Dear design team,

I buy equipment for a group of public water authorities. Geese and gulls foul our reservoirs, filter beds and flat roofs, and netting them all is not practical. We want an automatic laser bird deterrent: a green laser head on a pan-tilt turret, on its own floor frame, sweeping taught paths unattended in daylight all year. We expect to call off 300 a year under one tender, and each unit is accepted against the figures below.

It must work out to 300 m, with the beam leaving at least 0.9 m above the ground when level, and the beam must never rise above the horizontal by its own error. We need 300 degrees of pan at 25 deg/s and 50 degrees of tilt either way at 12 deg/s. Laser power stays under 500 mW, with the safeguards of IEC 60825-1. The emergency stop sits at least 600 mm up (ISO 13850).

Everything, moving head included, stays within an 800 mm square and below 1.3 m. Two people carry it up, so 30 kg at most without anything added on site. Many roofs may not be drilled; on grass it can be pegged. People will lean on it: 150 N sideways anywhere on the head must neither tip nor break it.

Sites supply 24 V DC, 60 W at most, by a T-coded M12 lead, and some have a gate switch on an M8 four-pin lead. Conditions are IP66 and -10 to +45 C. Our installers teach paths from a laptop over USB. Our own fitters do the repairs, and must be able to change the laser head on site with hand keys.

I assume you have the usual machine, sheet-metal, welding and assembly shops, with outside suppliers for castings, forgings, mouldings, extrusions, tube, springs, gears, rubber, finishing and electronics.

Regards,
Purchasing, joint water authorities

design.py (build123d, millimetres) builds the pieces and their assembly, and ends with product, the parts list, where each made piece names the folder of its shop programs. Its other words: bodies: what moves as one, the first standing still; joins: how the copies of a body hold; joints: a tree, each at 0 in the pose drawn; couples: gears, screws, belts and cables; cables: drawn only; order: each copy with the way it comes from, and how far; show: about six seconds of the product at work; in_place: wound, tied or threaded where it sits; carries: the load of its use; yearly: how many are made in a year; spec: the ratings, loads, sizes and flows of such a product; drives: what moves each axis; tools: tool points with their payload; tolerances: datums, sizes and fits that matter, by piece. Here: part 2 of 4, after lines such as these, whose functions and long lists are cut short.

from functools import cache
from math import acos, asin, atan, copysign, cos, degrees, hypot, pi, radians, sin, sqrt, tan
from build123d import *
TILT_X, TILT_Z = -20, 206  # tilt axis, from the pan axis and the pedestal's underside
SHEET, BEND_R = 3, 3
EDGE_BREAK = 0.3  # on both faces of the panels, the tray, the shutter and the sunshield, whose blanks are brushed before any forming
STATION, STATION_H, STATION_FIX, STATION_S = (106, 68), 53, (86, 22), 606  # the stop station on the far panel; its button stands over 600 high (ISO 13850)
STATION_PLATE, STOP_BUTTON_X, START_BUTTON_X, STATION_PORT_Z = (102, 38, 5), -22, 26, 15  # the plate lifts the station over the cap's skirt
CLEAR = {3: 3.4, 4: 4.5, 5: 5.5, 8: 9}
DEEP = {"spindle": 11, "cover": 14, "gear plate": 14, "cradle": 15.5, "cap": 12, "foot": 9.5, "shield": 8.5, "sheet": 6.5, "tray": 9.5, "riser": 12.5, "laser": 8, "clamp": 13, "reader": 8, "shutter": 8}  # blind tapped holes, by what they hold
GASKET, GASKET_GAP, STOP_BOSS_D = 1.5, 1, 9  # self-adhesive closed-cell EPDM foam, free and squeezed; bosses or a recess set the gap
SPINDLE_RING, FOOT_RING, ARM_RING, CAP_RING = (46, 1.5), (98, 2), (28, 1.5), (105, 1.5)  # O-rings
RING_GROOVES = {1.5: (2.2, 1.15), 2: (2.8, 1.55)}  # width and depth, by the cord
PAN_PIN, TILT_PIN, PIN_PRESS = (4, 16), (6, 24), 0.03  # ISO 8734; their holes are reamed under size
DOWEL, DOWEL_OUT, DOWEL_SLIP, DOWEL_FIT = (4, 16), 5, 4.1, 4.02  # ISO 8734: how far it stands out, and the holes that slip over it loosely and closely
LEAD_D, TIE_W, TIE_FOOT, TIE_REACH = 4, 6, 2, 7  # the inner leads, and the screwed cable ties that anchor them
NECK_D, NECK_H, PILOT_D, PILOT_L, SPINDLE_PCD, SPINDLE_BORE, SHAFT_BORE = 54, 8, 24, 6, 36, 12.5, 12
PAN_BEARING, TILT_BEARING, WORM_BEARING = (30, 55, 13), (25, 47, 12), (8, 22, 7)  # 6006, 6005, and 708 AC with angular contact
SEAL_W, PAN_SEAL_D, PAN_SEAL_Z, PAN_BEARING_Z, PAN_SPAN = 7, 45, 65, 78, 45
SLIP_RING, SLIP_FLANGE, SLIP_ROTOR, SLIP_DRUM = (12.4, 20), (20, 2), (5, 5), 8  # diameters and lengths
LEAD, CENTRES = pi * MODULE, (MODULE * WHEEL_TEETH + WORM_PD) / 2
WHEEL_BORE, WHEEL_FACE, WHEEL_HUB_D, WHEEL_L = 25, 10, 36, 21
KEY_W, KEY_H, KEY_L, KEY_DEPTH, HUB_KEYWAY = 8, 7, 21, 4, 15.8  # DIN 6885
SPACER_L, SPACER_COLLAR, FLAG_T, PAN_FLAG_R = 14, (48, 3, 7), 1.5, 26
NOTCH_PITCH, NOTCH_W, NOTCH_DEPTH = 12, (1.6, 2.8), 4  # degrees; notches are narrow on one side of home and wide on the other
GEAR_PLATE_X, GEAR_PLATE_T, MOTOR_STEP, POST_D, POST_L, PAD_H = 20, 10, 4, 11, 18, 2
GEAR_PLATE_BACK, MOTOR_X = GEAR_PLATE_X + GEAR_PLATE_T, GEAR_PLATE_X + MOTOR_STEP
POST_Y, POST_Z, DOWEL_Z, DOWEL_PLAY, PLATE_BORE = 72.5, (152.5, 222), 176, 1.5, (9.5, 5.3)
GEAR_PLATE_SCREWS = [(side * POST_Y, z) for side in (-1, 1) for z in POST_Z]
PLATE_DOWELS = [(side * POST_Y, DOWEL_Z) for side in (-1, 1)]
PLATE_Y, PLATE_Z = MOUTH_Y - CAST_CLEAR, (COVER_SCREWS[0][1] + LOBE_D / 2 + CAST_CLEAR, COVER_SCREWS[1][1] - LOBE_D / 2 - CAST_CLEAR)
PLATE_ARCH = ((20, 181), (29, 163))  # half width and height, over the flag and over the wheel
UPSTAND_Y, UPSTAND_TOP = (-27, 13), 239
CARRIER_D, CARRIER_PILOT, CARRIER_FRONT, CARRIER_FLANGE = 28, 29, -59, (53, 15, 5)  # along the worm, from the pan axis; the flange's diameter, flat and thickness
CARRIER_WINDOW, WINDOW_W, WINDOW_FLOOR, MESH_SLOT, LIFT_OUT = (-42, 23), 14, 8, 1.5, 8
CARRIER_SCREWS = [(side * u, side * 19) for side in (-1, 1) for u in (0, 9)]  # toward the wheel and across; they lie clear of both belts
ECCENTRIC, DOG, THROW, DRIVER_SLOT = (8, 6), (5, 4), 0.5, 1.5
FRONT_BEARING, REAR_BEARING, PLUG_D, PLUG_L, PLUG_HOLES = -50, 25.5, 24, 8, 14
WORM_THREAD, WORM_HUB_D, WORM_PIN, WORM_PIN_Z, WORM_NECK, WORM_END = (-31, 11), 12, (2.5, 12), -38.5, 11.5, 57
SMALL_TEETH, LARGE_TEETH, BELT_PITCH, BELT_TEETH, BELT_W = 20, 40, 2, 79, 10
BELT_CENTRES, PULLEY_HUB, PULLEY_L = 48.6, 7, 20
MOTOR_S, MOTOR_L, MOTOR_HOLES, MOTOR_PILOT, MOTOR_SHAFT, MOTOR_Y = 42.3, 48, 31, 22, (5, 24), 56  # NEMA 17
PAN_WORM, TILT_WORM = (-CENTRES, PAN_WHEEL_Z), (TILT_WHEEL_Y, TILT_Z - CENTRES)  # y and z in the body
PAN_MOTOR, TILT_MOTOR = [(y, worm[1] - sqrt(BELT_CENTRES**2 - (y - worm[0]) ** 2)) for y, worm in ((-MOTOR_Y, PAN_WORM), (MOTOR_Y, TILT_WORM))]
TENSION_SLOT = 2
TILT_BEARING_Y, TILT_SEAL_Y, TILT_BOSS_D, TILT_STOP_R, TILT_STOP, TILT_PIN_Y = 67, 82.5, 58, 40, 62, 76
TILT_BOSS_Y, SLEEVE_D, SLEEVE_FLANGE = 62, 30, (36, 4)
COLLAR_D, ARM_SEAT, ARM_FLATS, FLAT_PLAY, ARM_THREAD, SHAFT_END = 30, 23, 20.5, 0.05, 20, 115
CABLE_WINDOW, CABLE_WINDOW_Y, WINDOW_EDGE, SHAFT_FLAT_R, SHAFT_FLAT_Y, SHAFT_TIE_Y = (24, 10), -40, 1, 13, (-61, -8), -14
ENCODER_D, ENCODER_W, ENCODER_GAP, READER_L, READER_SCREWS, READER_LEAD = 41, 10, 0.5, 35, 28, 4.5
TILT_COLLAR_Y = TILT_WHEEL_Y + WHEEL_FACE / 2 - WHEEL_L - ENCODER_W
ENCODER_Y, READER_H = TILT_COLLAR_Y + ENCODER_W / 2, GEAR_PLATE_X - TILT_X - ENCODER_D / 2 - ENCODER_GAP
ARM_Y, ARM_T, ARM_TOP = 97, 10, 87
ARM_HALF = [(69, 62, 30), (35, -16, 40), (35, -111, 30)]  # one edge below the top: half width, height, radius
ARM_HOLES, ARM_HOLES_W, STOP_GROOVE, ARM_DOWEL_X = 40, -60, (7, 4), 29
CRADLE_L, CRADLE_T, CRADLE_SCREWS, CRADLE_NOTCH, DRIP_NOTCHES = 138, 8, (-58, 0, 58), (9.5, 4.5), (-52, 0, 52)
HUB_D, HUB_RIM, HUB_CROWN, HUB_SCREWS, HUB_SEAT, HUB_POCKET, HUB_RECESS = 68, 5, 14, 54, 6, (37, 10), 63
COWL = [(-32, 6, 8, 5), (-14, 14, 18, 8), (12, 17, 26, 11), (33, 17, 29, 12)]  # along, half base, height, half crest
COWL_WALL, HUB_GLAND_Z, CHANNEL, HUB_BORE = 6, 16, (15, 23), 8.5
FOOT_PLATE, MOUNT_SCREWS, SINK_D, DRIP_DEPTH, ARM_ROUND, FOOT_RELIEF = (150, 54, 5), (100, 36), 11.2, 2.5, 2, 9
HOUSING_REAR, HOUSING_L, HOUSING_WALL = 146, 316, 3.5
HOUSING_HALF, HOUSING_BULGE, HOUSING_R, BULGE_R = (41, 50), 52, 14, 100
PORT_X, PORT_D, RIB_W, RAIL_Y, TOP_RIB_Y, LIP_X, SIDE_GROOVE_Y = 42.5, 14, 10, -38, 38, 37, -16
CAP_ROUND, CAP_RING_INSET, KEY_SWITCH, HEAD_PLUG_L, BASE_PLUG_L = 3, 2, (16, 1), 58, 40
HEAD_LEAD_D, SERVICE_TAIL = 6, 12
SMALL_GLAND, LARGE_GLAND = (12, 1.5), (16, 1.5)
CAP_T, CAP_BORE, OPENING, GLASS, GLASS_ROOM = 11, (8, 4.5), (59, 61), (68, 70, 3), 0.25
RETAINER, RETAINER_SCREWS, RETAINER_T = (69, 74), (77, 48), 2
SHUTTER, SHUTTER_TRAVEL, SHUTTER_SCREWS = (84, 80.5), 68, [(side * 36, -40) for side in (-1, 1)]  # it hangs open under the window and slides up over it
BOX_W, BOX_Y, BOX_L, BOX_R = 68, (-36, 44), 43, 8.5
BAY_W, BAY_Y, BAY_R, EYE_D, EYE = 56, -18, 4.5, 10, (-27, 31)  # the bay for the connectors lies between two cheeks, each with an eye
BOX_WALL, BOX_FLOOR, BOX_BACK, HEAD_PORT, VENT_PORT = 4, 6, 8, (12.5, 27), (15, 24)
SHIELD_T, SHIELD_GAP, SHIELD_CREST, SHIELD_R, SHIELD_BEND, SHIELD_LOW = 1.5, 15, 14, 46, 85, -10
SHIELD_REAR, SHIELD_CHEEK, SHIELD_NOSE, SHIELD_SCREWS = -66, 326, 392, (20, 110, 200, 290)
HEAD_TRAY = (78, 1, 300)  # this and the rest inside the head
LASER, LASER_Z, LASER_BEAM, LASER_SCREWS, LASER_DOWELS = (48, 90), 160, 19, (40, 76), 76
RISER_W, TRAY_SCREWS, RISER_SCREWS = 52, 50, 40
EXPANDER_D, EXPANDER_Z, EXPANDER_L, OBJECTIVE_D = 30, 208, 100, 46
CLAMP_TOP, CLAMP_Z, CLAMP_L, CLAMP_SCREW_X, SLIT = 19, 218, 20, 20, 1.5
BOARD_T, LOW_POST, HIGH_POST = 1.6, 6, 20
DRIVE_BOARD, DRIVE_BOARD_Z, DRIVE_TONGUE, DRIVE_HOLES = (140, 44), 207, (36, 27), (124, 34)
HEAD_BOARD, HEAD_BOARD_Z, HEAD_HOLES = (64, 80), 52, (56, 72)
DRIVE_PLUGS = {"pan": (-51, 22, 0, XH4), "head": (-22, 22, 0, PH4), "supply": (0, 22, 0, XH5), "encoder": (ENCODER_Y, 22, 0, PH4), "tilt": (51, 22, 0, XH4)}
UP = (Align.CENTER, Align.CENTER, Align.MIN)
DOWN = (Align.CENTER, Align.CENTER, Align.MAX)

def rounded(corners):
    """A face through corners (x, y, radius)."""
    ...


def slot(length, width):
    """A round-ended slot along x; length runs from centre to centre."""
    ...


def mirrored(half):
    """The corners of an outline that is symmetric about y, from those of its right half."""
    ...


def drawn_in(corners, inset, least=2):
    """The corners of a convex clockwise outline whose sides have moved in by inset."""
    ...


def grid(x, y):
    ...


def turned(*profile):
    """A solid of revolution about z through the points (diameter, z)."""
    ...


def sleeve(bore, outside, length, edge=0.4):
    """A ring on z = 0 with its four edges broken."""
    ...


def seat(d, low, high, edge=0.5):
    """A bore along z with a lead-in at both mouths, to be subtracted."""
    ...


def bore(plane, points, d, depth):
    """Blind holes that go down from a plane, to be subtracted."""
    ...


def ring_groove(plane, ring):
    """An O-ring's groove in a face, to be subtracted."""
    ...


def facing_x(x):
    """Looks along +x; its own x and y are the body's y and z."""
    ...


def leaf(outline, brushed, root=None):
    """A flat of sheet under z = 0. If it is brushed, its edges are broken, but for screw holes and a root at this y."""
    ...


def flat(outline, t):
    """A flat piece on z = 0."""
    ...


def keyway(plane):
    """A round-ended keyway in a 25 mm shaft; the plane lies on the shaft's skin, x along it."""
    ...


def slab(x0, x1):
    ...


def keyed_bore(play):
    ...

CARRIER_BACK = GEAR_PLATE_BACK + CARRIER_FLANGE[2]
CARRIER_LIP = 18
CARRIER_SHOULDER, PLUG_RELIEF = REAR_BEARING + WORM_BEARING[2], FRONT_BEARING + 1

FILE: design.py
CARRIER_OUTSIDE = [(CARRIER_D - 1, CARRIER_FRONT), (CARRIER_D, CARRIER_FRONT + 0.5), (CARRIER_D, CARRIER_WINDOW[1] + 0.5), (CARRIER_PILOT - 0.02, CARRIER_WINDOW[1] + 1.5),
                   (CARRIER_PILOT - 0.02, GEAR_PLATE_BACK), (CARRIER_FLANGE[0], GEAR_PLATE_BACK)]
CARRIER_INSIDE = [(WORM_BEARING[1] + 1, PLUG_RELIEF), (WORM_BEARING[1], PLUG_RELIEF + 0.5), (WORM_BEARING[1], CARRIER_SHOULDER), (CARRIER_LIP, CARRIER_SHOULDER)]
ECCENTRIC_AT = (DOG[0] / 2 - LIFT_OUT - CARRIER_PILOT / 2, 0)  # its dog meets the far end of the plate's guide slot


def carrier_slots():
    """They let the worm be set into mesh."""
    return [Pos(*point, CARRIER_BACK) * slot(MESH_SLOT, CLEAR[4]) for point in CARRIER_SCREWS]


def carrier_window():
    """Just wide enough for the wheel's rim, so that the tube stays stiff."""
    return facing_x(CARRIER_PILOT / 2) * rounded(mirrored([(WINDOW_W / 2, z, 3.5) for z in CARRIER_WINDOW]))


def make_worm_carrier():
    """A tube along z with a window toward the wheel, which lies at +x; M24 x 1 in its front end. Its pilot keeps the worm in the wheel's middle plane."""
    with BuildPart() as carrier:
        add(turned((PLUG_D, CARRIER_FRONT), *CARRIER_OUTSIDE, (CARRIER_FLANGE[0], CARRIER_BACK), (CARRIER_LIP, CARRIER_BACK), *CARRIER_INSIDE[::-1], (PLUG_D, PLUG_RELIEF)))
        with Locations((CARRIER_FLANGE[1], 0, 0)):
            Box(100, 100, 200, align=(Align.MAX, Align.CENTER, Align.CENTER), mode=Mode.INTERSECT)
        extrude(carrier_window(), amount=CARRIER_PILOT / 2 - WINDOW_FLOOR, dir=(-1, 0, 0), mode=Mode.SUBTRACT)
        extrude(carrier_slots(), amount=CARRIER_FLANGE[2], dir=(0, 0, -1), mode=Mode.SUBTRACT)
        add(bore(Plane.XY.offset(CARRIER_BACK), [ECCENTRIC_AT], ECCENTRIC[0], CARRIER_FLANGE[2]), mode=Mode.SUBTRACT)
    return carrier.part


ECCENTRIC_PROFILE = [(ECCENTRIC[0] - 1.6, 0), (ECCENTRIC[0], 0.8), (ECCENTRIC[0], ECCENTRIC[1] - 0.8), (ECCENTRIC[0] - 1.6, ECCENTRIC[1])]


def dog_outline():
    return Pos(0, THROW) * Face(Wire.make_circle(DOG[0] / 2))


def make_mesh_eccentric():
    """An M8 screw whose dog lies off centre: a turn of 5 degrees moves the worm 0.04 toward its wheel. Thread lock keeps the setting, and four screws then clamp the carrier."""
    with BuildPart() as eccentric:
        add(turned((0, 0), *ECCENTRIC_PROFILE, (0, ECCENTRIC[1])))
        extrude(dog_outline(), amount=DOG[1], dir=(0, 0, -1))
        with Locations((0, 0, ECCENTRIC[1])):
            Box(DRIVER_SLOT, 2 * ECCENTRIC[0], DRIVER_SLOT, align=DOWN, mode=Mode.SUBTRACT)
    return eccentric.part


PLUG_PROFILE = [(21.5, 0), (21.5, -1.5), (PLUG_D - 1.4, -1.5), (PLUG_D, -2.2), (PLUG_D, 0.7 - PLUG_L), (PLUG_D - 1.4, -PLUG_L)]
PLUG_BACK = Plane((0, 0, -PLUG_L), x_dir=(1, 0, 0), z_dir=(0, 0, -1))
PLUG_RECESS, PLUG_SPANNER, PLUG_PINS = 1, [(side * PLUG_HOLES / 2, 0) for side in (-1, 1)], (3, 3.5)


def make_bearing_plug():
    """M24 x 1; it bears on the front bearing's outer ring at z = 0, and preloads the two angular-contact bearings, face to face, by 0.02."""
    with BuildPart() as plug:
        add(turned((0, 0), *PLUG_PROFILE, (0, -PLUG_L)))
        add(bore(Plane.XY, [(0, 0)], CARRIER_LIP, PLUG_RECESS), mode=Mode.SUBTRACT)
        add(bore(PLUG_BACK, PLUG_SPANNER, *PLUG_PINS), mode=Mode.SUBTRACT)
    return plug.part


def belt_line(worm, motor):
    """The angle from a motor to its worm."""
    return 90 - degrees(atan((worm[0] - motor[0]) / (worm[1] - motor[1])))


CARRIER_SEATS = [Pos(*PAN_WORM), Pos(*TILT_WORM) * Rot(0, 0, 90)]  # on the gear plate, x toward the wheel
CARRIER_HOLES = [tuple((place * Pos(*p)).position)[:2] for place in CARRIER_SEATS for p in CARRIER_SCREWS]
# Three screws hold each motor. Its fourth hole lies under the pan belt, or in the tilt carrier's way in, and stays empty.
MOTOR_SCREWS = [(y + out * copysign(MOTOR_HOLES / 2, y), z + up * MOTOR_HOLES / 2) for y, z in (PAN_MOTOR, TILT_MOTOR) for out, up in ((1, -1), (1, 1), (-1, -1))]
READER_HOLES = [(ENCODER_Y, TILT_Z + side * READER_SCREWS / 2) for side in (-1, 1)]
DRIVE_POSTS = [(x, DRIVE_BOARD_Z + y) for x, y in grid(*DRIVE_HOLES)]
UPSTAND_EDGE = Plane((0, UPSTAND_TOP, GEAR_PLATE_T / 2), x_dir=(0, 0, 1), z_dir=(0, 1, 0))
PLATE_TIES = [(0, DRIVE_PLUGS[lead][0] + TIE_REACH) for lead in ("supply", "head")]


def guide_slots(stock=0):
    """A carrier goes in beside its wheel, and its pilot then slides along this slot into mesh. The pan slot opens into the arch."""
    return [place * Pos((beyond - LIFT_OUT) / 2, 0) * slot(LIFT_OUT + beyond, CARRIER_PILOT - 2 * stock) for place, beyond in zip(CARRIER_SEATS, (CENTRES - PLATE_ARCH[0][0], MESH_SLOT))]


def gear_plate_outline(stock=0):
    """A deep bridge over the pan wheel joins two legs."""
    (low, high), ((narrow, arch), (wide, shoulder)), (left, right) = PLATE_Z, PLATE_ARCH, UPSTAND_Y
    with BuildSketch() as plate:
        add(rounded(mirrored([(narrow, arch, 6), (narrow, shoulder, 3), (wide, shoulder, 2), (wide, low, 3), (PLATE_Y, low, 4), (PLATE_Y, high, 4)])))
        add(rounded([(left, high - 1, 0), (left, UPSTAND_TOP, 2), (right, UPSTAND_TOP, 2), (right, high - 1, 0)]))  # it anchors the supply and head leads
        add(guide_slots(stock), mode=Mode.SUBTRACT)
    return plate.sketch


def motor_steps():
    """Both legs are thinned from the front, so that the motors' shafts reach through their pulleys."""
    reach = (MOTOR_S + TENSION_SLOT + 1) / 2
    return [Pos(*motor) * rounded(mirrored([(reach + 14, -reach - 15, 8), (reach + 14, reach, 8)])) for motor in (PAN_MOTOR, TILT_MOTOR)]


def motor_slots(points, width):
    """Each motor slides along its slots to tension its belt."""
    return [Pos(*point, GEAR_PLATE_T) * Rot(0, 0, 90) * slot(TENSION_SLOT, width) for point in points]


MOTOR_SLOTS = [((PAN_MOTOR, TILT_MOTOR), MOTOR_PILOT + 0.2), (MOTOR_SCREWS, CLEAR[3])]


def dowel_slot():
    """The dowel on the pan side only keeps the plate level; the other lies in a reamed hole."""
    return Pos(*PLATE_DOWELS[0]) * slot(DOWEL_PLAY, DOWEL_FIT)


def make_gear_plate():
    """z = 0 is its front, which seats on the body."""
    top = Plane.XY.offset(GEAR_PLATE_T)
    with BuildPart() as plate:
        extrude(gear_plate_outline(), amount=GEAR_PLATE_T)
        extrude(motor_steps(), amount=MOTOR_STEP, dir=(0, 0, 1), mode=Mode.SUBTRACT)
        for slots in MOTOR_SLOTS:
            extrude(motor_slots(*slots), amount=GEAR_PLATE_T, dir=(0, 0, -1), mode=Mode.SUBTRACT)
        for points, d in ((GEAR_PLATE_SCREWS, CLEAR[5]), (CARRIER_HOLES, 4), (DRIVE_POSTS, 3), (READER_HOLES, CLEAR[3])):
            add(bore(top, points, d, GEAR_PLATE_T), mode=Mode.SUBTRACT)
        add(bore(top, GEAR_PLATE_SCREWS, *PLATE_BORE), mode=Mode.SUBTRACT)
        extrude(dowel_slot(), amount=DOWEL_OUT + 1, dir=(0, 0, 1), mode=Mode.SUBTRACT)
        with Locations(PLATE_DOWELS[1]):
            Cylinder(DOWEL_FIT / 2, DOWEL_OUT + 1, align=UP, mode=Mode.SUBTRACT)
        add(bore(UPSTAND_EDGE, PLATE_TIES, 3, DEEP["sheet"]), mode=Mode.SUBTRACT)
    return plate.part


def pan_flag_outline():
    """A notched disc; home is straight ahead. The controller checks its step count at every edge, and a notch's width tells which side of home it is on."""
    with BuildSketch() as flag:
        Circle(PAN_FLAG_R)
        for side, width in zip((-1, 1), NOTCH_W):
            with PolarLocations(PAN_FLAG_R, 180 // NOTCH_PITCH, start_angle=90 * (side - 1) + NOTCH_PITCH / 2, angular_range=180):
                RectangleRounded(2 * NOTCH_DEPTH, width, 0.4, mode=Mode.SUBTRACT)
        add(keyed_bore(0.1), mode=Mode.SUBTRACT)
    return flag.sketch


def make_pan_flag():
    return flat(pan_flag_outline(), FLAG_T)


# ================================================================ tilt shaft and cradle
TILT_KEY = Plane((0, WHEEL_BORE / 2, TILT_COLLAR_Y + ENCODER_W - 2 + KEY_L / 2), x_dir=(0, 0, 1), z_dir=(0, 1, 0))  # the key reaches into the encoder's ring
SHAFT_FLAT = Plane((0, SHAFT_FLAT_R, 0), x_dir=(0, 0, 1), z_dir=(0, 1, 0))
SHAFT_TIE = (SHAFT_TIE_Y, TIE_REACH / 2)
SLEEVE_Y, SHAFT_STEP = TILT_BEARING_Y + TILT_BEARING[2], ARM_Y - 1
ARM_OUT = ARM_Y + ARM_T
ARM_RELIEF = (18.4, ARM_OUT - 1, ARM_OUT + 1)


def tilt_shaft_end():
    """From a bearing outward: the sleeve's seat, the arm's seat and an M20 x 1 thread. The step stays clear of the arm."""
    d, (relief, start, end) = WHEEL_BORE, ARM_RELIEF
    return [(d, SLEEVE_Y), (d - 0.04, SLEEVE_Y + 0.5), (d - 0.04, SHAFT_STEP - 0.5), (d - 1.04, SHAFT_STEP), (ARM_SEAT - 0.04, SHAFT_STEP), (ARM_SEAT - 0.04, start - 0.5),
            (ARM_SEAT - 1.04, start), (relief, start), (relief, end), (ARM_THREAD, end), (ARM_THREAD, SHAFT_END - 0.7), (ARM_THREAD - 1.4, SHAFT_END)]


def shaft_flat():
    """It carries the head lead's tie, so that the lead lies still in the window beside it."""
    return SHAFT_FLAT * rounded([(y, side * COLLAR_D / 2, 7) for y, side in zip((*SHAFT_FLAT_Y, *SHAFT_FLAT_Y[::-1]), (-1, -1, 1, 1))])


def shaft_window():
    return SHAFT_FLAT * Pos(CABLE_WINDOW_Y, 0) * slot(*CABLE_WINDOW)


def make_tilt_shaft():  # z runs toward the wheel's side and y is up in the cradle
    end = tilt_shaft_end()
    with BuildPart() as shaft:
        add(turned((SHAFT_BORE, -SHAFT_END), *[(d, -z) for d, z in reversed(end)], (WHEEL_BORE, -TILT_BEARING_Y), (COLLAR_D, -TILT_BEARING_Y), (COLLAR_D, TILT_COLLAR_Y), (WHEEL_BORE, TILT_COLLAR_Y), *end, (SHAFT_BORE, SHAFT_END)))
        add(keyway(TILT_KEY), mode=Mode.SUBTRACT)
        with Locations(*[(0, y * (ARM_FLATS / 2 - FLAT_PLAY + 2), z * (SHAFT_STEP + 6)) for y in (-1, 1) for z in (-1, 1)]):
            Box(20, 4, 12, mode=Mode.SUBTRACT)
        extrude(shaft_flat(), amount=COLLAR_D / 2, dir=(0, 1, 0), mode=Mode.SUBTRACT)
        extrude(shaft_window(), amount=SHAFT_FLAT_R, dir=(0, -1, 0), mode=Mode.SUBTRACT)
        chamfer(shaft.faces().filter_by(SHAFT_FLAT).sort_by(Axis.Y)[-1].inner_wires()[0].edges(), WINDOW_EDGE)
        add(bore(SHAFT_FLAT, [SHAFT_TIE], 3, DEEP["sheet"]), mode=Mode.SUBTRACT)
    return shaft.part


SLEEVE_L = ARM_Y - SLEEVE_Y
SLEEVE_PROFILE = [(SLEEVE_FLANGE[0], 0), SLEEVE_FLANGE, (SLEEVE_D, SLEEVE_FLANGE[1]), (SLEEVE_D, SLEEVE_L - 1.5), (SLEEVE_D - 1, SLEEVE_L)]


def make_seal_sleeve():  # the lip seal's track; through it the arm's nut clamps bearing, wheel and encoder ring to the shaft's collar
    with BuildPart() as track:
        add(turned((0, 0), *SLEEVE_PROFILE, (0, SLEEVE_L)))
        add(seat(WHEEL_BORE, 0, SLEEVE_L, 0.4), mode=Mode.SUBTRACT)
    return track.part


ARM_FACE, ARM_INSIDE = Plane.XY.offset(ARM_T), Plane((0, 0, 0), x_dir=(1, 0, 0), z_dir=(0, 0, -1))
ARM_EDGE = Plane((0, ARM_TOP, ARM_T / 2), x_dir=(1, 0, 0), z_dir=(0, 1, 0))
ARM_TAPS = [(x, ARM_HOLES_W + y) for x, y in grid(ARM_HOLES, ARM_HOLES)]
HUB_HOLES = [(0, side * HUB_SCREWS / 2) for side in (-1, 1)]


def arm_outline(stock=0):
    return rounded(mirrored([(CRADLE_L / 2, ARM_TOP + stock, 0), *ARM_HALF]))


def arm_hole():
    with BuildSketch() as hole:
        Circle(ARM_SEAT / 2)
        Rectangle(ARM_SEAT + 2, ARM_FLATS, mode=Mode.INTERSECT)
        fillet(hole.vertices().filter_by(lambda v: abs(v.Y) > 1), 2.2)
    return hole.sketch


def stop_groove():
    """The body's pin meets either end at the stop angle."""
    reach = TILT_STOP - degrees((STOP_GROOVE[0] - TILT_PIN[0]) / 2 / TILT_STOP_R)
    with BuildSketch() as groove:
        SlotArc(Edge.make_circle(TILT_STOP_R, start_angle=90 - reach, end_angle=90 + reach), STOP_GROOVE[0])
    return groove.sketch


def make_arm():
    with BuildPart() as arm:
        extrude(arm_outline(), amount=ARM_T)
        fillet([e for e in arm.edges().group_by(Axis.Z)[-1] if e.center().Y < ARM_TOP - 1], ARM_ROUND)
        extrude(arm_hole(), amount=ARM_T, mode=Mode.SUBTRACT)
        extrude(stop_groove(), amount=STOP_GROOVE[1], dir=(0, 0, 1), mode=Mode.SUBTRACT)
        add(ring_groove(ARM_INSIDE, ARM_RING), mode=Mode.SUBTRACT)
        add(bore(ARM_FACE, ARM_TAPS + HUB_HOLES, 4, ARM_T), mode=Mode.SUBTRACT)
        add(bore(ARM_EDGE, [(x, 0) for x in CRADLE_SCREWS], 5, DEEP["cradle"]), mode=Mode.SUBTRACT)
        add(bore(ARM_EDGE, [(ARM_DOWEL_X, 0)], DOWEL[0] - PIN_PRESS, DOWEL[1] - DOWEL_OUT), mode=Mode.SUBTRACT)  # the dowel keeps the head on the arms while its screws are out
    return arm.part


CRADLE_HOLES = [(x, side * (ARM_Y + ARM_T / 2)) for side in (-1, 1) for x in CRADLE_SCREWS]
CRADLE_DOWEL_HOLES = ([(side * ARM_DOWEL_X, side * (ARM_Y + ARM_T / 2)) for side in (-1, 1)], CLEAR[4], DOWEL_OUT + 1)  # seen from below
RISER_HOLES = [(x, LASER_Z + y) for x, y in grid(MOUNT_SCREWS[1], RISER_SCREWS)]  # across and along the head, through both rails


def cradle_outline():
    return rounded(mirrored([(CRADLE_L / 2, side * ARM_OUT, 1) for side in (-1, 1)]))


def cradle_notches():
    """Screw seats that open to the sides."""
    return [Pos(x, y + copysign(5, y)) * Rot(0, 0, 90) * slot(10, CRADLE_NOTCH[0]) for x, y in CRADLE_HOLES]


def drip_notches():
    return [Pos(side * CRADLE_L / 2, y) * slot(15, 9) for side in (-1, 1) for y in DRIP_NOTCHES]


def make_cradle_plate():
    with BuildPart() as plate:
        extrude(cradle_outline(), amount=CRADLE_T)
        extrude([Pos(0, 0, CRADLE_T) * face for face in cradle_notches()], amount=CRADLE_NOTCH[1], dir=(0, 0, -1), mode=Mode.SUBTRACT)
        extrude(drip_notches(), amount=DRIP_DEPTH, dir=(0, 0, 1), mode=Mode.SUBTRACT)
        add(bore(Plane.XY.offset(CRADLE_T), CRADLE_HOLES, CLEAR[5], CRADLE_T) + bore(CAP_INSIDE, *CRADLE_DOWEL_HOLES), mode=Mode.SUBTRACT)
        with Locations(*[Pos(*p) * Rot(180, 0, 0) for p in grid(*MOUNT_SCREWS)]):
            CounterSinkHole(CLEAR[5] / 2, SINK_D / 2, counter_sink_angle=90)  # ISO 10642
    return plate.part


def head_foot_outline():
    with BuildSketch() as foot:
        RectangleRounded(*FOOT_PLATE[:2], 5)
        with Locations(*grid(*MOUNT_SCREWS)):
            Circle(CLEAR[5] / 2, mode=Mode.SUBTRACT)
        with Locations(*[(HOUSING_REAR - z, x) for x, z in RISER_HOLES]):
            Circle(FOOT_RELIEF / 2, mode=Mode.SUBTRACT)  # room for the riser screws' heads
    return foot.sketch


def make_head_foot():
    return flat(head_foot_outline(), FOOT_PLATE[2])


HUB_PORT = Plane((COWL[-1][0], 0, HUB_GLAND_Z), x_dir=(0, 1, 0), z_dir=(1, 0, 0))


def hub_cap_outside():
    """A domed disc under a cowl that rises toward the cable's port."""
    r = HUB_D / 2
    with BuildPart() as cap:
        with BuildSketch(Plane.XZ):
            with BuildLine():
                Polyline((0, HUB_CROWN), (0, 0), (r, 0), (r - 0.2, HUB_RIM))
                ThreePointArc((r - 0.2, HUB_RIM), (r - 4, HUB_CROWN - 3.5), (r - 15, HUB_CROWN))
                Line((r - 15, HUB_CROWN), (0, HUB_CROWN))
            make_face()
        revolve(axis=Axis.Z)
        add(Solid.make_loft([facing_x(x) * rounded(mirrored([(base, 0, 0), (crest, height, crest * 0.5)])).outer_wire() for x, base, height, crest in COWL]))
        add(slab(COWL[-1][0], 50).translate((0, 0, -10)), mode=Mode.SUBTRACT)
        add(bore(Plane.XY.offset(HUB_CROWN + 4), HUB_HOLES, HUB_BORE, HUB_CROWN + 4 - HUB_SEAT), mode=Mode.SUBTRACT)
    return cap.part


def hub_cap_room():
    """Room for the lock nut, and the cable's way to the port."""
    end, (width, height) = COWL[-1][0] - COWL_WALL, CHANNEL
    with BuildPart() as hollow:
        Cylinder(HUB_POCKET[0] / 2, HUB_POCKET[1], align=UP)
        fillet(hollow.edges().group_by(Axis.Z)[-1], 1.5)
        with BuildSketch(Plane.XZ):
            add(rounded([(-8, 0, 0), (end, 0, 0), (end, height, 1), (12, height - 1.5, 10), (-8, height - 8, 3)]))
        extrude(amount=width / 2, both=True)
    return hollow.part


def make_hub_cap():
    with BuildPart() as cap:
        add(hub_cap_outside())
        add(hub_cap_room(), mode=Mode.SUBTRACT)
        Cylinder(HUB_RECESS / 2, GASKET_GAP, align=UP, mode=Mode.SUBTRACT)  # the gasket's recess
        add(bore(Plane.XY.offset(HUB_SEAT), HUB_HOLES, CLEAR[4], HUB_SEAT), mode=Mode.SUBTRACT)
        add(bore(HUB_PORT, [(0, 0)], SMALL_GLAND[0], COWL_WALL + 0.5), mode=Mode.SUBTRACT)  # M12 x 1.5 for a gland or the vent
    return cap.part


def hub_gasket_outline():
    with BuildSketch() as gasket:
        Circle(HUB_RECESS / 2 - 0.25)
        Circle(HUB_POCKET[0] / 2, mode=Mode.SUBTRACT)
        with Locations(*HUB_HOLES):
            Circle(CLEAR[4] / 2, mode=Mode.SUBTRACT)
    return gasket.sketch


def make_hub_gasket():
    return flat(hub_gasket_outline(), GASKET)


# ================================================================ laser head
PORTS = [(side * PORT_X, 0) for side in (-1, 1)]
HOUSING_ENDS = [Plane((0, 0, 0), x_dir=(1, 0, 0), z_dir=(0, 0, -1)), Plane.XY.offset(HOUSING_L)]
HOUSING_ROOF = Plane((0, HOUSING_HALF[1], 0), x_dir=(0, 0, 1), z_dir=(0, 1, 0))
HOUSING_FLOOR = Plane((0, -HOUSING_HALF[1], HOUSING_REAR), x_dir=(0, 0, 1), z_dir=(0, -1, 0))
RAIL_HOLES = [(z - HOUSING_REAR, x) for x, z in RISER_HOLES]
TRAY_TOP = RAIL_Y + SHEET


def barrel(inset=0):
    """The outline of housing and caps."""
    x, y = HOUSING_HALF
    return rounded(drawn_in(mirrored([(x, y, HOUSING_R), (HOUSING_BULGE, 0, BULGE_R), (x, -y, HOUSING_R)]), inset))


def housing_hollow():
    """Inside: screw ports, rails and lips for the tray, and a rib under the roof."""
    with BuildSketch() as hollow:
        add(barrel(HOUSING_WALL))
        for side in (-1, 1):
            with Locations((side * (PORT_X + 5), 0)):
                SlotCenterToCenter(10, PORT_D, mode=Mode.SUBTRACT)
            with Locations((side * MOUNT_SCREWS[1] / 2, RAIL_Y - 10)):
                RectangleRounded(RIB_W, 20, 1.5, mode=Mode.SUBTRACT)
            with Locations((side * (LIP_X + 5), TRAY_TOP + 1.4)):
                RectangleRounded(10, 2, 0.6, mode=Mode.SUBTRACT)
        with Locations((0, TOP_RIB_Y + 10)):
            RectangleRounded(RIB_W, 20, 1.5, mode=Mode.SUBTRACT)
    return hollow.sketch


def housing_section():
    x = HOUSING_BULGE + SIDE_GROOVE_Y * (HOUSING_BULGE - HOUSING_HALF[0]) / HOUSING_HALF[1]
    with BuildSketch() as section:
        add(barrel())
        add(housing_hollow(), mode=Mode.SUBTRACT)
        with Locations((-x - 0.5, SIDE_GROOVE_Y), (x + 0.5, SIDE_GROOVE_Y)):
            Circle(1.2, mode=Mode.SUBTRACT)
    return section.sketch


def make_housing():
    with BuildPart() as housing:
        extrude(housing_section(), amount=HOUSING_L)
        for end in HOUSING_ENDS:
            add(bore(end, PORTS, 4, DEEP["cap"]), mode=Mode.SUBTRACT)
        add(bore(HOUSING_ROOF, [(z, 0) for z in SHIELD_SCREWS], 4, DEEP["shield"]), mode=Mode.SUBTRACT)
        add(bore(HOUSING_FLOOR, grid(*MOUNT_SCREWS), 5, DEEP["foot"]) + bore(HOUSING_FLOOR, RAIL_HOLES, CLEAR[4], HOUSING_HALF[1] + RAIL_Y), mode=Mode.SUBTRACT)
    return housing.part


def cap_groove():
    """Each cap seats on the housing's milled end, with an O-ring in this groove."""
    width, depth = RING_GROOVES[CAP_RING[1]]
    return Solid.extrude((barrel(CAP_RING_INSET - width / 2) - barrel(CAP_RING_INSET + width / 2)).faces()[0], (0, 0, depth))


GLASS_POCKET = (GLASS[0] + 2 * GLASS_ROOM, GLASS[1] + 2 * GLASS_ROOM, GLASS[2] + 2 * GASKET_GAP)
CAP_INSIDE = Plane((0, 0, 0), x_dir=(1, 0, 0), z_dir=(0, 0, -1))


def pane(size):
    return rounded(mirrored([(size[0] / 2, side * size[1] / 2, 3.5) for side in (-1, 1)]))


def make_front_cap():
    """z = 0 is its inner face."""
    front = Plane.XY.offset(CAP_T)
    with BuildPart() as cap:
        extrude(barrel(), amount=CAP_T)
        fillet(cap.edges().group_by(Axis.Z)[-1], CAP_ROUND)
        extrude(pane(OPENING), amount=CAP_T, mode=Mode.SUBTRACT)
        extrude(pane(GLASS_POCKET), amount=GLASS_POCKET[2], mode=Mode.SUBTRACT)
        add(cap_groove(), mode=Mode.SUBTRACT)
        add(bore(front, PORTS, CLEAR[4], CAP_T) + bore(front, PORTS, *CAP_BORE), mode=Mode.SUBTRACT)
        add(bore(CAP_INSIDE, grid(*RETAINER_SCREWS), 3, DEEP["sheet"]), mode=Mode.SUBTRACT)
        add(bore(front, SHUTTER_SCREWS, 4, DEEP["shutter"]), mode=Mode.SUBTRACT)
    return cap.part


def window_gasket_outline():
    with BuildSketch() as gasket:
        RectangleRounded(*GLASS[:2], 3.5)
        RectangleRounded(OPENING[0] + 1, OPENING[1] + 1, 3.5, mode=Mode.SUBTRACT)
    return gasket.sketch


def make_window_gasket():
    return flat(window_gasket_outline(), GASKET)


def window_retainer_outline():
    with BuildSketch() as retainer:
        RectangleRounded(*RETAINER, 4)
        with Locations(*[(0, side * RETAINER_SCREWS[1] / 2) for side in (-1, 1)]):
            SlotCenterToCenter(RETAINER_SCREWS[0], 7.5)
        RectangleRounded(*OPENING, 3.5, mode=Mode.SUBTRACT)
        with Locations(*grid(*RETAINER_SCREWS)):
            Circle(CLEAR[3] / 2, mode=Mode.SUBTRACT)
    return retainer.sketch


def make_window_retainer():
    return flat(window_retainer_outline(), RETAINER_T)


def window_shutter_outline():
    with BuildSketch() as shutter:
        RectangleRounded(*SHUTTER, 6)
        add([Pos(x, 0) * Rot(0, 0, 90) * slot(SHUTTER_TRAVEL, CLEAR[4]) for x, _ in SHUTTER_SCREWS], mode=Mode.SUBTRACT)
    return shutter.sketch


def make_window_shutter():
    """The beam stop (IEC 60825-1), worked by hand. Its slots lie beside the window's opening, so it covers that whole."""
    return leaf(window_shutter_outline(), True)


BAY_ROOF = Plane((0, BAY_Y, 0), x_dir=(1, 0, 0), z_dir=(0, -1, 0))
BOX_SIDE = facing_x(BOX_W / 2)
LEAD_PORT, SERVICE_PORT = [(side * HEAD_PORT[0], HEAD_PORT[1]) for side in (-1, 1)]


def box_outline(wall=0, low=BOX_Y[0]):
    return rounded(mirrored([(BOX_W / 2 - wall, low, BOX_R - wall / 4), (BOX_W / 2 - wall, BOX_Y[1] - wall, BOX_R - wall / 4)]))


def bay_outline():
    return Pos(0, 0, BOX_L) * rounded(mirrored([(BAY_W / 2, y, BAY_R) for y in (BOX_Y[0] - 10, BAY_Y)]))


def make_rear_cap():
    """z = 0 is its inner face; the box behind takes the key switch, the vent, and in its bay the sockets for the head's lead and the installer's computer."""
    plate, back = Plane.XY.offset(CAP_T), Plane.XY.offset(BOX_L)
    with BuildPart() as cap:
        extrude(barrel(), amount=CAP_T)
        extrude(box_outline(), amount=BOX_L)
        fillet(cap.edges().group_by(Axis.Z)[-1], CAP_ROUND)
        extrude(bay_outline(), amount=BOX_L - CAP_T, dir=(0, 0, -1), mode=Mode.SUBTRACT)
        extrude(box_outline(BOX_WALL, BAY_Y + BOX_FLOOR), amount=BOX_L - BOX_BACK, mode=Mode.SUBTRACT)
        add(bore(plate, PORTS, CLEAR[4], CAP_T) + bore(plate, PORTS, *CAP_BORE), mode=Mode.SUBTRACT)
        add(bore(back, [(0, 0)], KEY_SWITCH[0], BOX_BACK), mode=Mode.SUBTRACT)
        add(bore(BAY_ROOF, [LEAD_PORT], LARGE_GLAND[0], BOX_FLOOR + 0.5) + bore(BAY_ROOF, [SERVICE_PORT], SMALL_GLAND[0], BOX_FLOOR + 0.5), mode=Mode.SUBTRACT)
        add(bore(BOX_SIDE, [VENT_PORT], SMALL_GLAND[0], BOX_WALL + 0.5) + bore(BOX_SIDE, [EYE], EYE_D, BOX_W), mode=Mode.SUBTRACT)
        add(cap_groove(), mode=Mode.SUBTRACT)
    return cap.part


SHIELD_TOP = HOUSING_HALF[1] + SHIELD_GAP + SHIELD_T
SHIELD_LEG = (SHIELD_TOP - SHIELD_R * (1 - cos(radians(SHIELD_BEND))) - SHIELD_LOW) / sin(radians(SHIELD_BEND))

def shield_nose(y):
    """How far forward the outer face reaches at this height."""
    return SHIELD_CHEEK + (SHIELD_NOSE - SHIELD_CHEEK) * (y - SHIELD_LOW) / (SHIELD_TOP - SHIELD_LOW)


def make_sunshield():
    with BuildLine() as section:
        crest = Line((-SHIELD_CREST / 2, SHIELD_TOP), (SHIELD_CREST / 2, SHIELD_TOP))
        shoulder = JernArc(crest @ 1, (1, 0), SHIELD_R, -SHIELD_BEND)
        leg = PolarLine(shoulder @ 1, SHIELD_LEG, -SHIELD_BEND)
        mirror([shoulder, leg], about=Plane.YZ)
    outer = Shell.extrude(Pos(0, 0, SHIELD_REAR) * section.wire(), (0, 0, 500))
    nose = Plane((0, SHIELD_LOW, SHIELD_CHEEK), z_dir=(0, SHIELD_CHEEK - SHIELD_NOSE, SHIELD_TOP - SHIELD_LOW))
    outer = Shell((outer - nose * Pos(-200, -200) * Solid.make_box(400, 400, 200)).faces())
    with BuildPart() as shield:
        add(Solid.thicken(outer, -SHIELD_T * outer.faces().sort_by(Axis.Y)[-1].normal_at().Y))
        rim = [face for face in shield.faces() if min(edge.length for edge in face.edges()) < 2 * SHIELD_T]
        chamfer([edge for face in rim for edge in face.edges() if edge.length > 2 * SHIELD_T], EDGE_BREAK)
        add(bore(HOUSING_ROOF.offset(SHIELD_GAP + SHIELD_T), [(z, 0) for z in SHIELD_SCREWS], CLEAR[4], 3), mode=Mode.SUBTRACT)
    return shield.part


HEAD_POSTS = [(x, HEAD_BOARD_Z + y) for x, y in grid(*HEAD_HOLES)]
TRAY_HOLES = [(0, LASER_Z + side * TRAY_SCREWS / 2) for side in (-1, 1)]
RISER_H = -TRAY_TOP - LASER_BEAM


def equipment_tray_outline():  # y runs forward
    width, rear, front = HEAD_TRAY
    with BuildSketch() as tray:
        add(rounded(mirrored([(width / 2, rear, 3), (width / 2, front, 5)])))
        with Locations(*TRAY_HOLES, *RISER_HOLES):
            Circle(CLEAR[4] / 2, mode=Mode.SUBTRACT)
    return tray.sketch


def make_equipment_tray():
    with BuildPart() as tray:
        extrude(equipment_tray_outline(), amount=SHEET)
        add(bore(Plane.XY.offset(SHEET), HEAD_POSTS, 3, SHEET), mode=Mode.SUBTRACT)
    return tray.part


RISER_REAR, RISER_FRONT = LASER_Z - LASER[1] / 2, CLAMP_Z + CLAMP_L
RISER_SEAT, RISER_SOLE = Plane.XY.offset(RISER_H).shift_origin((0, LASER_Z, RISER_H)), Plane((0, 0, 0), x_dir=(-1, 0, 0), z_dir=(0, 0, -1))
RISER_DOWELS = [(0, side * LASER_DOWELS / 2) for side in (-1, 1)]
CLAMP_FACE = Plane((0, RISER_FRONT, -TRAY_TOP), x_dir=(-1, 0, 0), z_dir=(0, 1, 0))
CLAMP_ROOF = Plane((0, CLAMP_Z + CLAMP_L / 2, CLAMP_TOP - TRAY_TOP))


def riser_outline(rear=RISER_REAR):
    return rounded(mirrored([(RISER_W / 2, rear, 0), (RISER_W / 2, RISER_FRONT, 0)]))


def make_laser_riser():
    """One bench lines up the optics: the laser stands on two dowels, the expander lies in a bored slit collar."""
    # Four screws draw it and the tray down on the housing's rails, with thermal paste on every face between laser and housing.
    with BuildPart() as riser:
        extrude(riser_outline(), amount=RISER_H)
        extrude(riser_outline(CLAMP_Z), amount=CLAMP_ROOF.origin.Z)
        add(CLAMP_FACE * seat(EXPANDER_D, -CLAMP_L - 1, 0), mode=Mode.SUBTRACT)
        with Locations(CLAMP_FACE.origin):
            Box(RISER_W / 2, CLAMP_L, SLIT, align=(Align.MIN, Align.MAX, Align.CENTER), mode=Mode.SUBTRACT)
        add(bore(CLAMP_ROOF, [(CLAMP_SCREW_X, 0)], CLEAR[4], CLAMP_TOP) + bore(CLAMP_ROOF, [(CLAMP_SCREW_X, 0)], 4, CLAMP_TOP + DEEP["clamp"]), mode=Mode.SUBTRACT)
        add(bore(RISER_SEAT, grid(*LASER_SCREWS), 3, DEEP["laser"]) + bore(RISER_SEAT, RISER_DOWELS, DOWEL[0] - PIN_PRESS, DOWEL[1] - DOWEL_OUT), mode=Mode.SUBTRACT)
        add(bore(RISER_SOLE, TRAY_HOLES, 4, DEEP["tray"]) + bore(RISER_SOLE, RISER_HOLES, 4, DEEP["riser"]), mode=Mode.SUBTRACT)
    return riser.part


# ================================================================ boards
def drive_board_outline():
    (w, h), (tongue, drop) = DRIVE_BOARD, DRIVE_TONGUE
    with BuildSketch() as board:
        add(rounded(mirrored([(tongue / 2, -h / 2 - drop, 2), (tongue / 2, -h / 2, 2), (w / 2, -h / 2, 2), (w / 2, h / 2, 2)])))
        with Locations(*grid(*DRIVE_HOLES)):
            Circle(1.6, mode=Mode.SUBTRACT)
    return board.sketch


def head_board_outline():
    with BuildSketch() as board:
        RectangleRounded(*HEAD_BOARD, 2)
        with Locations(*grid(*HEAD_HOLES)):
            Circle(1.6, mode=Mode.SUBTRACT)
    return board.sketch


def make_drive_board():
    return flat(drive_board_outline(), BOARD_T)


def make_scheduler_board():
    return flat(head_board_outline(), BOARD_T)


def make_laser_board():
    return flat(head_board_outline(), BOARD_T)


# ================================================================ bought parts
SOCKET_HEADS = {3: (5.5, 3, 2.5), 4: (7, 4, 3), 5: (8.5, 5, 4)}  # ISO 4762: head, height, key
WASHER_T = 1.6


def hexagon(flats, low, high):
    with BuildPart() as prism:
        with BuildSketch(Plane.XY.offset(low)):
            RegularPolygon(flats / 2, 6, major_radius=False)
        extrude(amount=high - low)
    return prism.part


def screw(d, length, head, key, top):
    """A shank under a head's profile, with a hexagon socket."""
    with BuildPart() as part:
        add(turned((0, -length), (d * 0.8, -length), (d, 0.1 * d - length), *head, (0, top)))
        add(hexagon(key, top - 0.4 * d, top), mode=Mode.SUBTRACT)
    return part.part


def make_cap_screw(d, length):
    head, height, key = SOCKET_HEADS[d]
    return screw(d, length, [(d, 0), (head, 0), (head, height - 0.3), (head - 0.6, height)], key, height)


def make_button_screw(length):
    return screw(4, length, [(4, 0), (7.6, 0), (7.6, 0.35), (6.4, 1.3), (3.4, 2.2)], 2.5, 2.2)


def make_thumb_screw():
    return turned((0, -8), (3.2, -8), (4, -7.6), (4, 0), (8, 0), (8, 3.5), (15, 3.5), (16, 4), (16, 9), (15, 9.5), (0, 9.5))


def make_countersunk_screw():
    return screw(5, 20, [(5, -3.1), (11.2, 0)], 3, 0)


def make_set_screw(d):
    return screw(d, 5, [(d, 0)], d / 2, 0)


def make_hex_bolt(length):
    with BuildPart() as bolt:
        add(hexagon(13, 0, 5.3))
        add(turned((0, 0), (16, 0), (16, 4.2), (12.6, 5.3), (0, 5.3)), mode=Mode.INTERSECT)
        add(turned((0, -length), (6.8, -length), (8, 0.6 - length), (8, 0), (0, 0)))
    return bolt.part


def make_washer():
    return turned((8.4, 0), (16, 0), (16, WASHER_T), (8.4, WASHER_T))


def make_lock_nut():
    with BuildPart() as nut:
        add(hexagon(13, 0, 6.8))
        add(turned((0, 6.8), (12.2, 6.8), (10.4, 9.2), (0, 9.2)))
        Cylinder(4, 20, mode=Mode.SUBTRACT)
    return nut.part


def make_standoff(d, flats, length, stud, deep):
    with BuildPart() as standoff:
        add(hexagon(flats, 0, length))
        Cylinder(d / 2, stud, align=DOWN)
        add(bore(Plane.XY.offset(length), [(0, 0)], d, deep), mode=Mode.SUBTRACT)
    return standoff.part


def make_spring_pin():
    """It runs down from z = 0."""
    (d, length), wall = WORM_PIN, 0.5
    with BuildPart() as pin:
        Cylinder(d / 2, length, align=DOWN)
        chamfer(pin.edges().filter_by(GeomType.CIRCLE), wall, wall / 2)
        Cylinder(d / 2 - wall, length, align=DOWN, mode=Mode.SUBTRACT)
        Box(0.3, d, length, align=(Align.CENTER, Align.MAX, Align.MAX), mode=Mode.SUBTRACT)
    return pin.part


def make_stop_pin(d, length):
    return turned((0, 0), (d - 0.8, 0), (d, 0.4), (d, length - 0.4), (d - 0.8, length), (0, length))


def make_key():
    """Form B, its ends chamfered to lead into the hub; z = 0 is the shaft's skin."""
    with BuildPart() as key:
        with Locations((0, 0, -KEY_DEPTH)):
            Box(KEY_L, KEY_W, KEY_H, align=UP)
        chamfer([edge for end in key.faces().filter_by(Axis.X) for edge in end.edges()], 0.8)
    return key.part


def make_bearing_ring(size, outer):
    d, outside, width = size
    between = d + 0.32 * (outside - d)
    return sleeve(between + 0.1, outside, width, 0.3) if outer else sleeve(d, between, width, 0.3)


def make_shaft_seal(d, outside):
    """The air side lies on z = 0; a dust lip and the sprung lip touch the shaft."""
    return turned((outside - 0.8, 0), (outside, 0.7), (outside, SEAL_W - 0.7), (outside - 0.8, SEAL_W), (outside - 2.6, SEAL_W), (outside - 2.6, 2), (d + 4.2, 2), (d + 4.8, 6), (d + 3, 6.6), (d, 5), (d + 2.8, 2), (d, 0.7), (d, 0.3), (d + 3, 0))


def make_shaft_nut(d, outside, height):
    """A KM lock nut with four slots for a hook spanner."""
    with BuildPart() as nut:
        add(turned((d, 0), (outside - 5, 0), (outside, 1.5), (outside, height), (d, height)))
        with PolarLocations(outside / 2, 4):
            Box(4, 4.5, height, align=UP, mode=Mode.SUBTRACT)
    return nut.part


def make_circlip(inner, outer, t, lug):
    """As it sits in its groove; lug is the diameter that its two eyes lie on."""
    with BuildPart() as clip:
        with BuildSketch():
            Circle(outer / 2)
            Circle(inner / 2, mode=Mode.SUBTRACT)
            with PolarLocations(lug / 2, 2, start_angle=-degrees(9 / lug), angular_range=degrees(36 / lug)):
                Circle(2.4)
                Circle(1, mode=Mode.SUBTRACT)
            Rectangle(outer, 3.6, align=(Align.MIN, Align.CENTER), mode=Mode.SUBTRACT)
        extrude(amount=t)
    return clip.part


def make_o_ring(d, cord):
    with BuildPart() as ring:
        Torus((d + cord) / 2, cord / 2)
    return ring.part


def make_cap_ring():
    """As it lies in a cap's groove."""
    path = barrel(CAP_RING_INSET).outer_wire()
    with BuildPart() as ring:
        with BuildSketch(Plane(path @ 0, z_dir=path % 0)):
            Circle(CAP_RING[1] / 2)
        sweep(path=path)
    return ring.part


def make_slip_ring_stator():
    """The capsule hangs under its flange, which lies on z = 0."""
    (d, length), (flange, t), (neck, _) = SLIP_RING, SLIP_FLANGE, SLIP_ROTOR
    room = SLIP_DRUM + 0.1
    return turned((0, -length), (d - 1, -length), (d, 0.5 - length), (d, 0), (flange, 0), (flange, t), (neck + 0.1, t), (neck + 0.1, 0), (room, 0), (room, 3 - length), (0, 3 - length))


def make_slip_ring_rotor():
    (neck, out), low, top = SLIP_ROTOR, 3.1 - SLIP_RING[1], SLIP_FLANGE[1]
    return turned((0, low), (SLIP_DRUM, low), (SLIP_DRUM, -0.1), (neck, -0.1), (neck, top + out), (0, top + out))


TIE_LEAD = (0, -TIE_REACH, TIE_FOOT + LEAD_D / 2)


def make_cable_tie():
    """Its eyelet is screwed down on z = 0; the strap is drawn closed round a lead that runs along x."""
    with BuildPart() as tie:
        extrude(Pos(0, -TIE_REACH / 2) * Rot(0, 0, 90) * slot(TIE_REACH, TIE_W), amount=TIE_FOOT)
        Cylinder(CLEAR[3] / 2, TIE_FOOT, align=UP, mode=Mode.SUBTRACT)
        with Locations(Pos(*TIE_LEAD) * Rot(0, 90, 0)):
            Cylinder(LEAD_D / 2 + 1, 3.6)
            Cylinder(LEAD_D / 2 + 0.05, 2 * TIE_W, mode=Mode.SUBTRACT)
    return tie.part


MOTOR_LEADS = (0, -MOTOR_S / 2, 5.4 - MOTOR_L)


def motor_block(top, length):
    with BuildPart() as block:
        with Locations((0, 0, top)):
            Box(MOTOR_S, MOTOR_S, length, align=DOWN)
        chamfer(block.edges().filter_by(Axis.Z), 4.5)
    return block.part


def make_motor_caps():
    with BuildPart() as caps:
        add([motor_block(0, 8), motor_block(9 - MOTOR_L, 9)])
        Cylinder(MOTOR_PILOT / 2, 2, align=UP)
        with Locations((0, 0, 2)):
            CounterBoreHole(MOTOR_SHAFT[0] / 2 + 0.1, 4.5, 0.6, 9)
        add(bore(Plane.XY, grid(MOTOR_HOLES, MOTOR_HOLES), 3, 4.5), mode=Mode.SUBTRACT)
        with Locations(MOTOR_LEADS):
            Box(6.3, 4, 2.7, mode=Mode.SUBTRACT)
        with Locations(*[(x, y, -MOTOR_L) for x, y in grid(MOTOR_HOLES, MOTOR_HOLES)]):
            Cylinder((MOTOR_S - MOTOR_HOLES) / 4, 1.2, align=UP, mode=Mode.SUBTRACT)
    return caps.part


def make_motor_stator():
    return motor_block(-8, MOTOR_L - 17)


def make_motor_shaft():
    d, length = MOTOR_SHAFT
    with BuildPart() as shaft:
        add(turned((0, -6.8), (d, -6.8), (d, length - 0.3), (d - 0.6, length), (0, length)))
        with Locations((d / 2 - 0.5, 0, 4)):
            Box(2, d, length, align=(Align.MIN, Align.CENTER, Align.MIN), mode=Mode.SUBTRACT)
    return shaft.part


def make_pulley(teeth, shaft, hub, set_screw, flanges):
    """The hub's end lies on z = 0; the set screw and a groove point along x."""
    d = teeth * BELT_PITCH / pi - 0.5
    with BuildPart() as pulley:
        with BuildSketch(Plane.XY.offset(PULLEY_HUB + 1)):
            Circle(d / 2)
            with PolarLocations(d / 2, teeth):
                Polygon((0.3, 0.7), (-0.75, 0.45), (-0.75, -0.45), (0.3, -0.7), align=None, mode=Mode.SUBTRACT)
        extrude(amount=PULLEY_L - PULLEY_HUB - flanges)
        Cylinder(hub / 2, PULLEY_HUB, align=UP)
        with Locations(*[(0, 0, z) for z in (PULLEY_HUB, PULLEY_L - 1)[:flanges]]):
            Cylinder(round(d + 3.4) / 2, 1, align=UP)
        Cylinder(shaft / 2, PULLEY_L, align=UP, mode=Mode.SUBTRACT)
        add(bore(Plane((hub / 2, 0, PULLEY_HUB / 2), z_dir=(1, 0, 0)), [(0, 0)], set_screw, hub / 2), mode=Mode.SUBTRACT)
    return pulley.part


SMALL_R, LARGE_R = [teeth * BELT_PITCH / (2 * pi) for teeth in (SMALL_TEETH, LARGE_TEETH)]
BELT_SLANT = asin((SMALL_R - LARGE_R) / BELT_CENTRES)
BELT_RUN, BELT_WRAP = BELT_CENTRES * cos(BELT_SLANT), LARGE_R * (pi - 2 * BELT_SLANT)


def belt_point(s, h):
    """s along the loop, clockwise from the top of the small pulley, and h outside the pitch line."""
    a = BELT_SLANT
    if s < BELT_RUN:
        return (SMALL_R + h) * sin(a) + s * cos(a), (SMALL_R + h) * cos(a) - s * sin(a)
    if (s := s - BELT_RUN) < BELT_WRAP:
        return BELT_CENTRES + (LARGE_R + h) * sin(a + s / LARGE_R), (LARGE_R + h) * cos(a + s / LARGE_R)
    if (s := s - BELT_WRAP) < BELT_RUN:
        return BELT_CENTRES + (LARGE_R + h) * sin(a) - s * cos(a), -(LARGE_R + h) * cos(a) - s * sin(a)
    turn = a - pi / 2 - (s - BELT_RUN) / SMALL_R
    return (SMALL_R + h) * cos(turn), (SMALL_R + h) * sin(turn)


def make_belt():
    tooth, back = [(-0.55, -0.25), (-0.3, -0.95), (0.3, -0.95), (0.55, -0.25)], 0.4
    inside = [belt_point((k + 0.5) * BELT_PITCH + s, h) for k in range(BELT_TEETH) for s, h in tooth]
    (x1, y1), (x2, y2) = belt_point(0, back), belt_point(BELT_RUN, back)
    with BuildPart() as belt:
        with BuildSketch():
            with BuildLine():
                Line((x1, y1), (x2, y2))
                ThreePointArc((x2, y2), (BELT_CENTRES + LARGE_R + back, 0), (x2, -y2))
                Line((x2, -y2), (x1, -y1))
                ThreePointArc((x1, -y1), (-SMALL_R - back, 0), (x1, y1))
            make_face()
            Polygon(*inside[::-1], align=None, mode=Mode.SUBTRACT)
        extrude(amount=BELT_W / 2, both=True)
    return belt.part


GLAND_L = {12: 22, 16: 25}


def make_gland(d, cable):
    """The thread runs down from z = 0; the seal grips the cable."""
    top, neck, dome = GLAND_L[d], 0.8 * (d + 3), round(1.12 * (d + 3), 1)
    with BuildPart() as gland:
        add(turned((0, -8), (d, -8), (d, 0), (neck, 0), (neck, 5.5), (dome, 5.5), (dome, top - 6), (dome - 1, top - 4), (neck, top), (0, top)))
        add(hexagon(d + 3, 0, 3.5))
        Cylinder(cable / 2 + 0.1, 3 * top, mode=Mode.SUBTRACT)
    return gland.part


def make_vent():
    with BuildPart() as vent:
        add(turned((0, -6), (12, -6), (12, 3), (14, 3), (14, 5.5), (12, 6.5), (0, 6.5)))
        add(hexagon(15, 0, 3))
        Cylinder(3, 6, align=DOWN, mode=Mode.SUBTRACT)
    return vent.part


# Each port's plane, its thread and the room behind it: the lead to the turret above; inlet, fuse and remote interlock below.
STATION_PORTS = [(Plane((x, side * STATION[1] / 2, STATION_PORT_Z), x_dir=(1, 0, 0), z_dir=(0, side, 0)), d, room) for x, side, d, room in ((10, 1, 16, 12), (-30, -1, 16, 12), (0, -1, 12, 32), (30, -1, 12, 12))]


def make_stop_station():
    with BuildPart() as station:
        with BuildSketch():
            RectangleRounded(*STATION, 5)
        extrude(amount=STATION_H)
        fillet(station.edges().group_by(Axis.Z)[-1], 3)
        with Locations((STOP_BUTTON_X, 0), (START_BUTTON_X, 0)):
            Cylinder(14.5, STATION_H + 11, align=UP)
        for x, d in ((STOP_BUTTON_X, 16.2), (START_BUTTON_X, 22.2)):
            add(bore(Plane.XY.offset(STATION_H + 11), [(x, 0)], d, 11), mode=Mode.SUBTRACT)
        add(bore(CAP_INSIDE, grid(*STATION_FIX), 4, 11), mode=Mode.SUBTRACT)
        for port, d, room in STATION_PORTS:
            add(bore(port, [(0, 0)], d, room), mode=Mode.SUBTRACT)
    return station.part


def make_start_button():
    return turned((0, 4), (22, 4), (22, 10), (20, 11), (0, 11))


def make_fuse_holder():
    """For a 5 x 20 fuse under a sealed screw cap."""
    with BuildPart() as holder:
        add(turned((0, -30), (10, -30), (10, -10), (12, -10), (12, 0), (15, 0), (15, 12), (14, 13), (0, 13)))
        add(hexagon(16, 0, 3))
    return holder.part


def make_stop_button():
    return Solid.revolve(Plane.XZ * rounded([(0, 5, 0), (8, 5, 0), (8, 20, 0), (20, 24, 2), (20, 36, 5), (0, 39, 0)]), 360, Axis.Z)


# Three codings, so that no lead fits a socket but its own: the pins' circle, their places on it in degrees, and the key's place and width. B has a groove for a key.
CODINGS = {"A": (5, (45, 135, 225, 315), 90, 1.4), "B": (5, (45, 135, 225, 315, None), 90, 1.9), "T": (5.8, (0, 90, 180, 270), 45, 2.4)}


def make_m12_socket(coding):
    """IEC 61076-2-101 and -111, with pins."""
    circle, pins, key_turn, key_w = CODINGS[coding]
    with BuildPart() as socket:
        add(turned((0, -8), (16, -8), (16, 0), (12, 0), (12, 14), (9.5, 14), (9.5, 6), (0, 6)))
        add(hexagon(19, 0, 3.5))
        with Locations(*[Pos(0, 0, 6) if turn is None else Rot(0, 0, turn) * Pos(circle / 2, 0, 6) for turn in pins]):
            Cylinder(0.5, 6, align=UP)
        with Locations(Rot(0, 0, key_turn) * Pos(4.6, 0, 6)):
            Box(1.4, key_w, 8, align=UP, mode=Mode.SUBTRACT if coding == "B" else Mode.ADD)
    return socket.part


def make_base_plug():
    """IEC 61076-2-101, M12, as it sits on its socket."""
    return turned((12, 4.5), (15, 4.5), (15, 17), (14, 17), (14, 28), (9, BASE_PLUG_L), (0, BASE_PLUG_L), (0, 14), (12, 14))


def make_key_switch():
    with BuildPart() as switch:
        add(turned((0, -24), (14, -24), (14, -12), (16, -12), (16, 0), (18, 0), (18, 1.5), (12, 3), (0, 3)))
        with Locations((0, 0, 3)):
            Box(1.5, 6, 8, mode=Mode.SUBTRACT)
    return switch.part


def make_interlock_socket():
    """IEC 61076-2-104, M8, with pins."""
    with BuildPart() as socket:
        add(turned((0, -8), (12, -8), (12, 0), (8, 0), (8, 11), (6, 11), (6, 5), (0, 5)))
        add(hexagon(14, 0, 3.5))
        with Locations(*[(x, y, 5) for x, y in grid(2.4, 2.4)]):
            Cylinder(0.5, 5, align=UP)
    return socket.part


def make_head_plug():
    """IEC 61076-2-101, M12, as it sits on its socket: coupling nut, body, and the gland nut that seals on the lead."""
    nut, end, lead = HEAD_PLUG_L - 10, HEAD_PLUG_L, HEAD_LEAD_D + 0.2
    return turned((12, 4.5), (20, 4.5), (20, 16), (19, 16), (19, nut), (17.4, nut), (17.4, end - 2), (13, end), (lead, end), (lead, nut), (0, nut), (0, 14), (12, 14))


def make_service_socket():
    """USB mini-B in a threaded shell."""
    with BuildPart() as socket:
        add(turned((0, -SERVICE_TAIL), (12, -SERVICE_TAIL), (12, 9), (0, 9)))
        add(hexagon(15, 0, 3))
        with Locations((0, 0, 9)):
            Box(6.9, 3.1, 6, align=DOWN, mode=Mode.SUBTRACT)
    return socket.part


def make_service_cap():
    return turned((12, 3.5), (15, 3.5), (15, 11), (14, 12), (0, 12), (0, 9), (12, 9))


def make_interlock_plug():
    """It bridges the remote interlock where the site has no gate switch."""
    return turned((8, 4.5), (10, 4.5), (10, 13), (9, 13), (9, 22), (0, 22), (0, 11), (8, 11))


def make_window():
    return flat(pane(GLASS), GLASS[2])


def make_laser_module():
    """It stands on z = 0 and shines along y."""
    with BuildPart() as laser:
        Box(*LASER, 4, align=UP)
        Box(32, LASER[1], 36, align=UP)
        with Locations((0, -LASER[1] / 2, 12)):
            Box(20, 8, 9)  # the sockets for diode, thermistor and cooler
        add(bore(Plane.XY.offset(4), grid(*LASER_SCREWS), CLEAR[3], 4), mode=Mode.SUBTRACT)
        extrude([Pos(*point) * Rot(0, 0, 90) * slot(play, DOWEL_FIT) for point, play in zip(RISER_DOWELS, (1, 0.1))], amount=DOWEL_OUT + 1, mode=Mode.SUBTRACT)  # for the dowels
        add(bore(Plane((0, LASER[1] / 2, LASER_BEAM), z_dir=(0, 1, 0)), [(0, 0)], 6, 4), mode=Mode.SUBTRACT)
    return laser.part
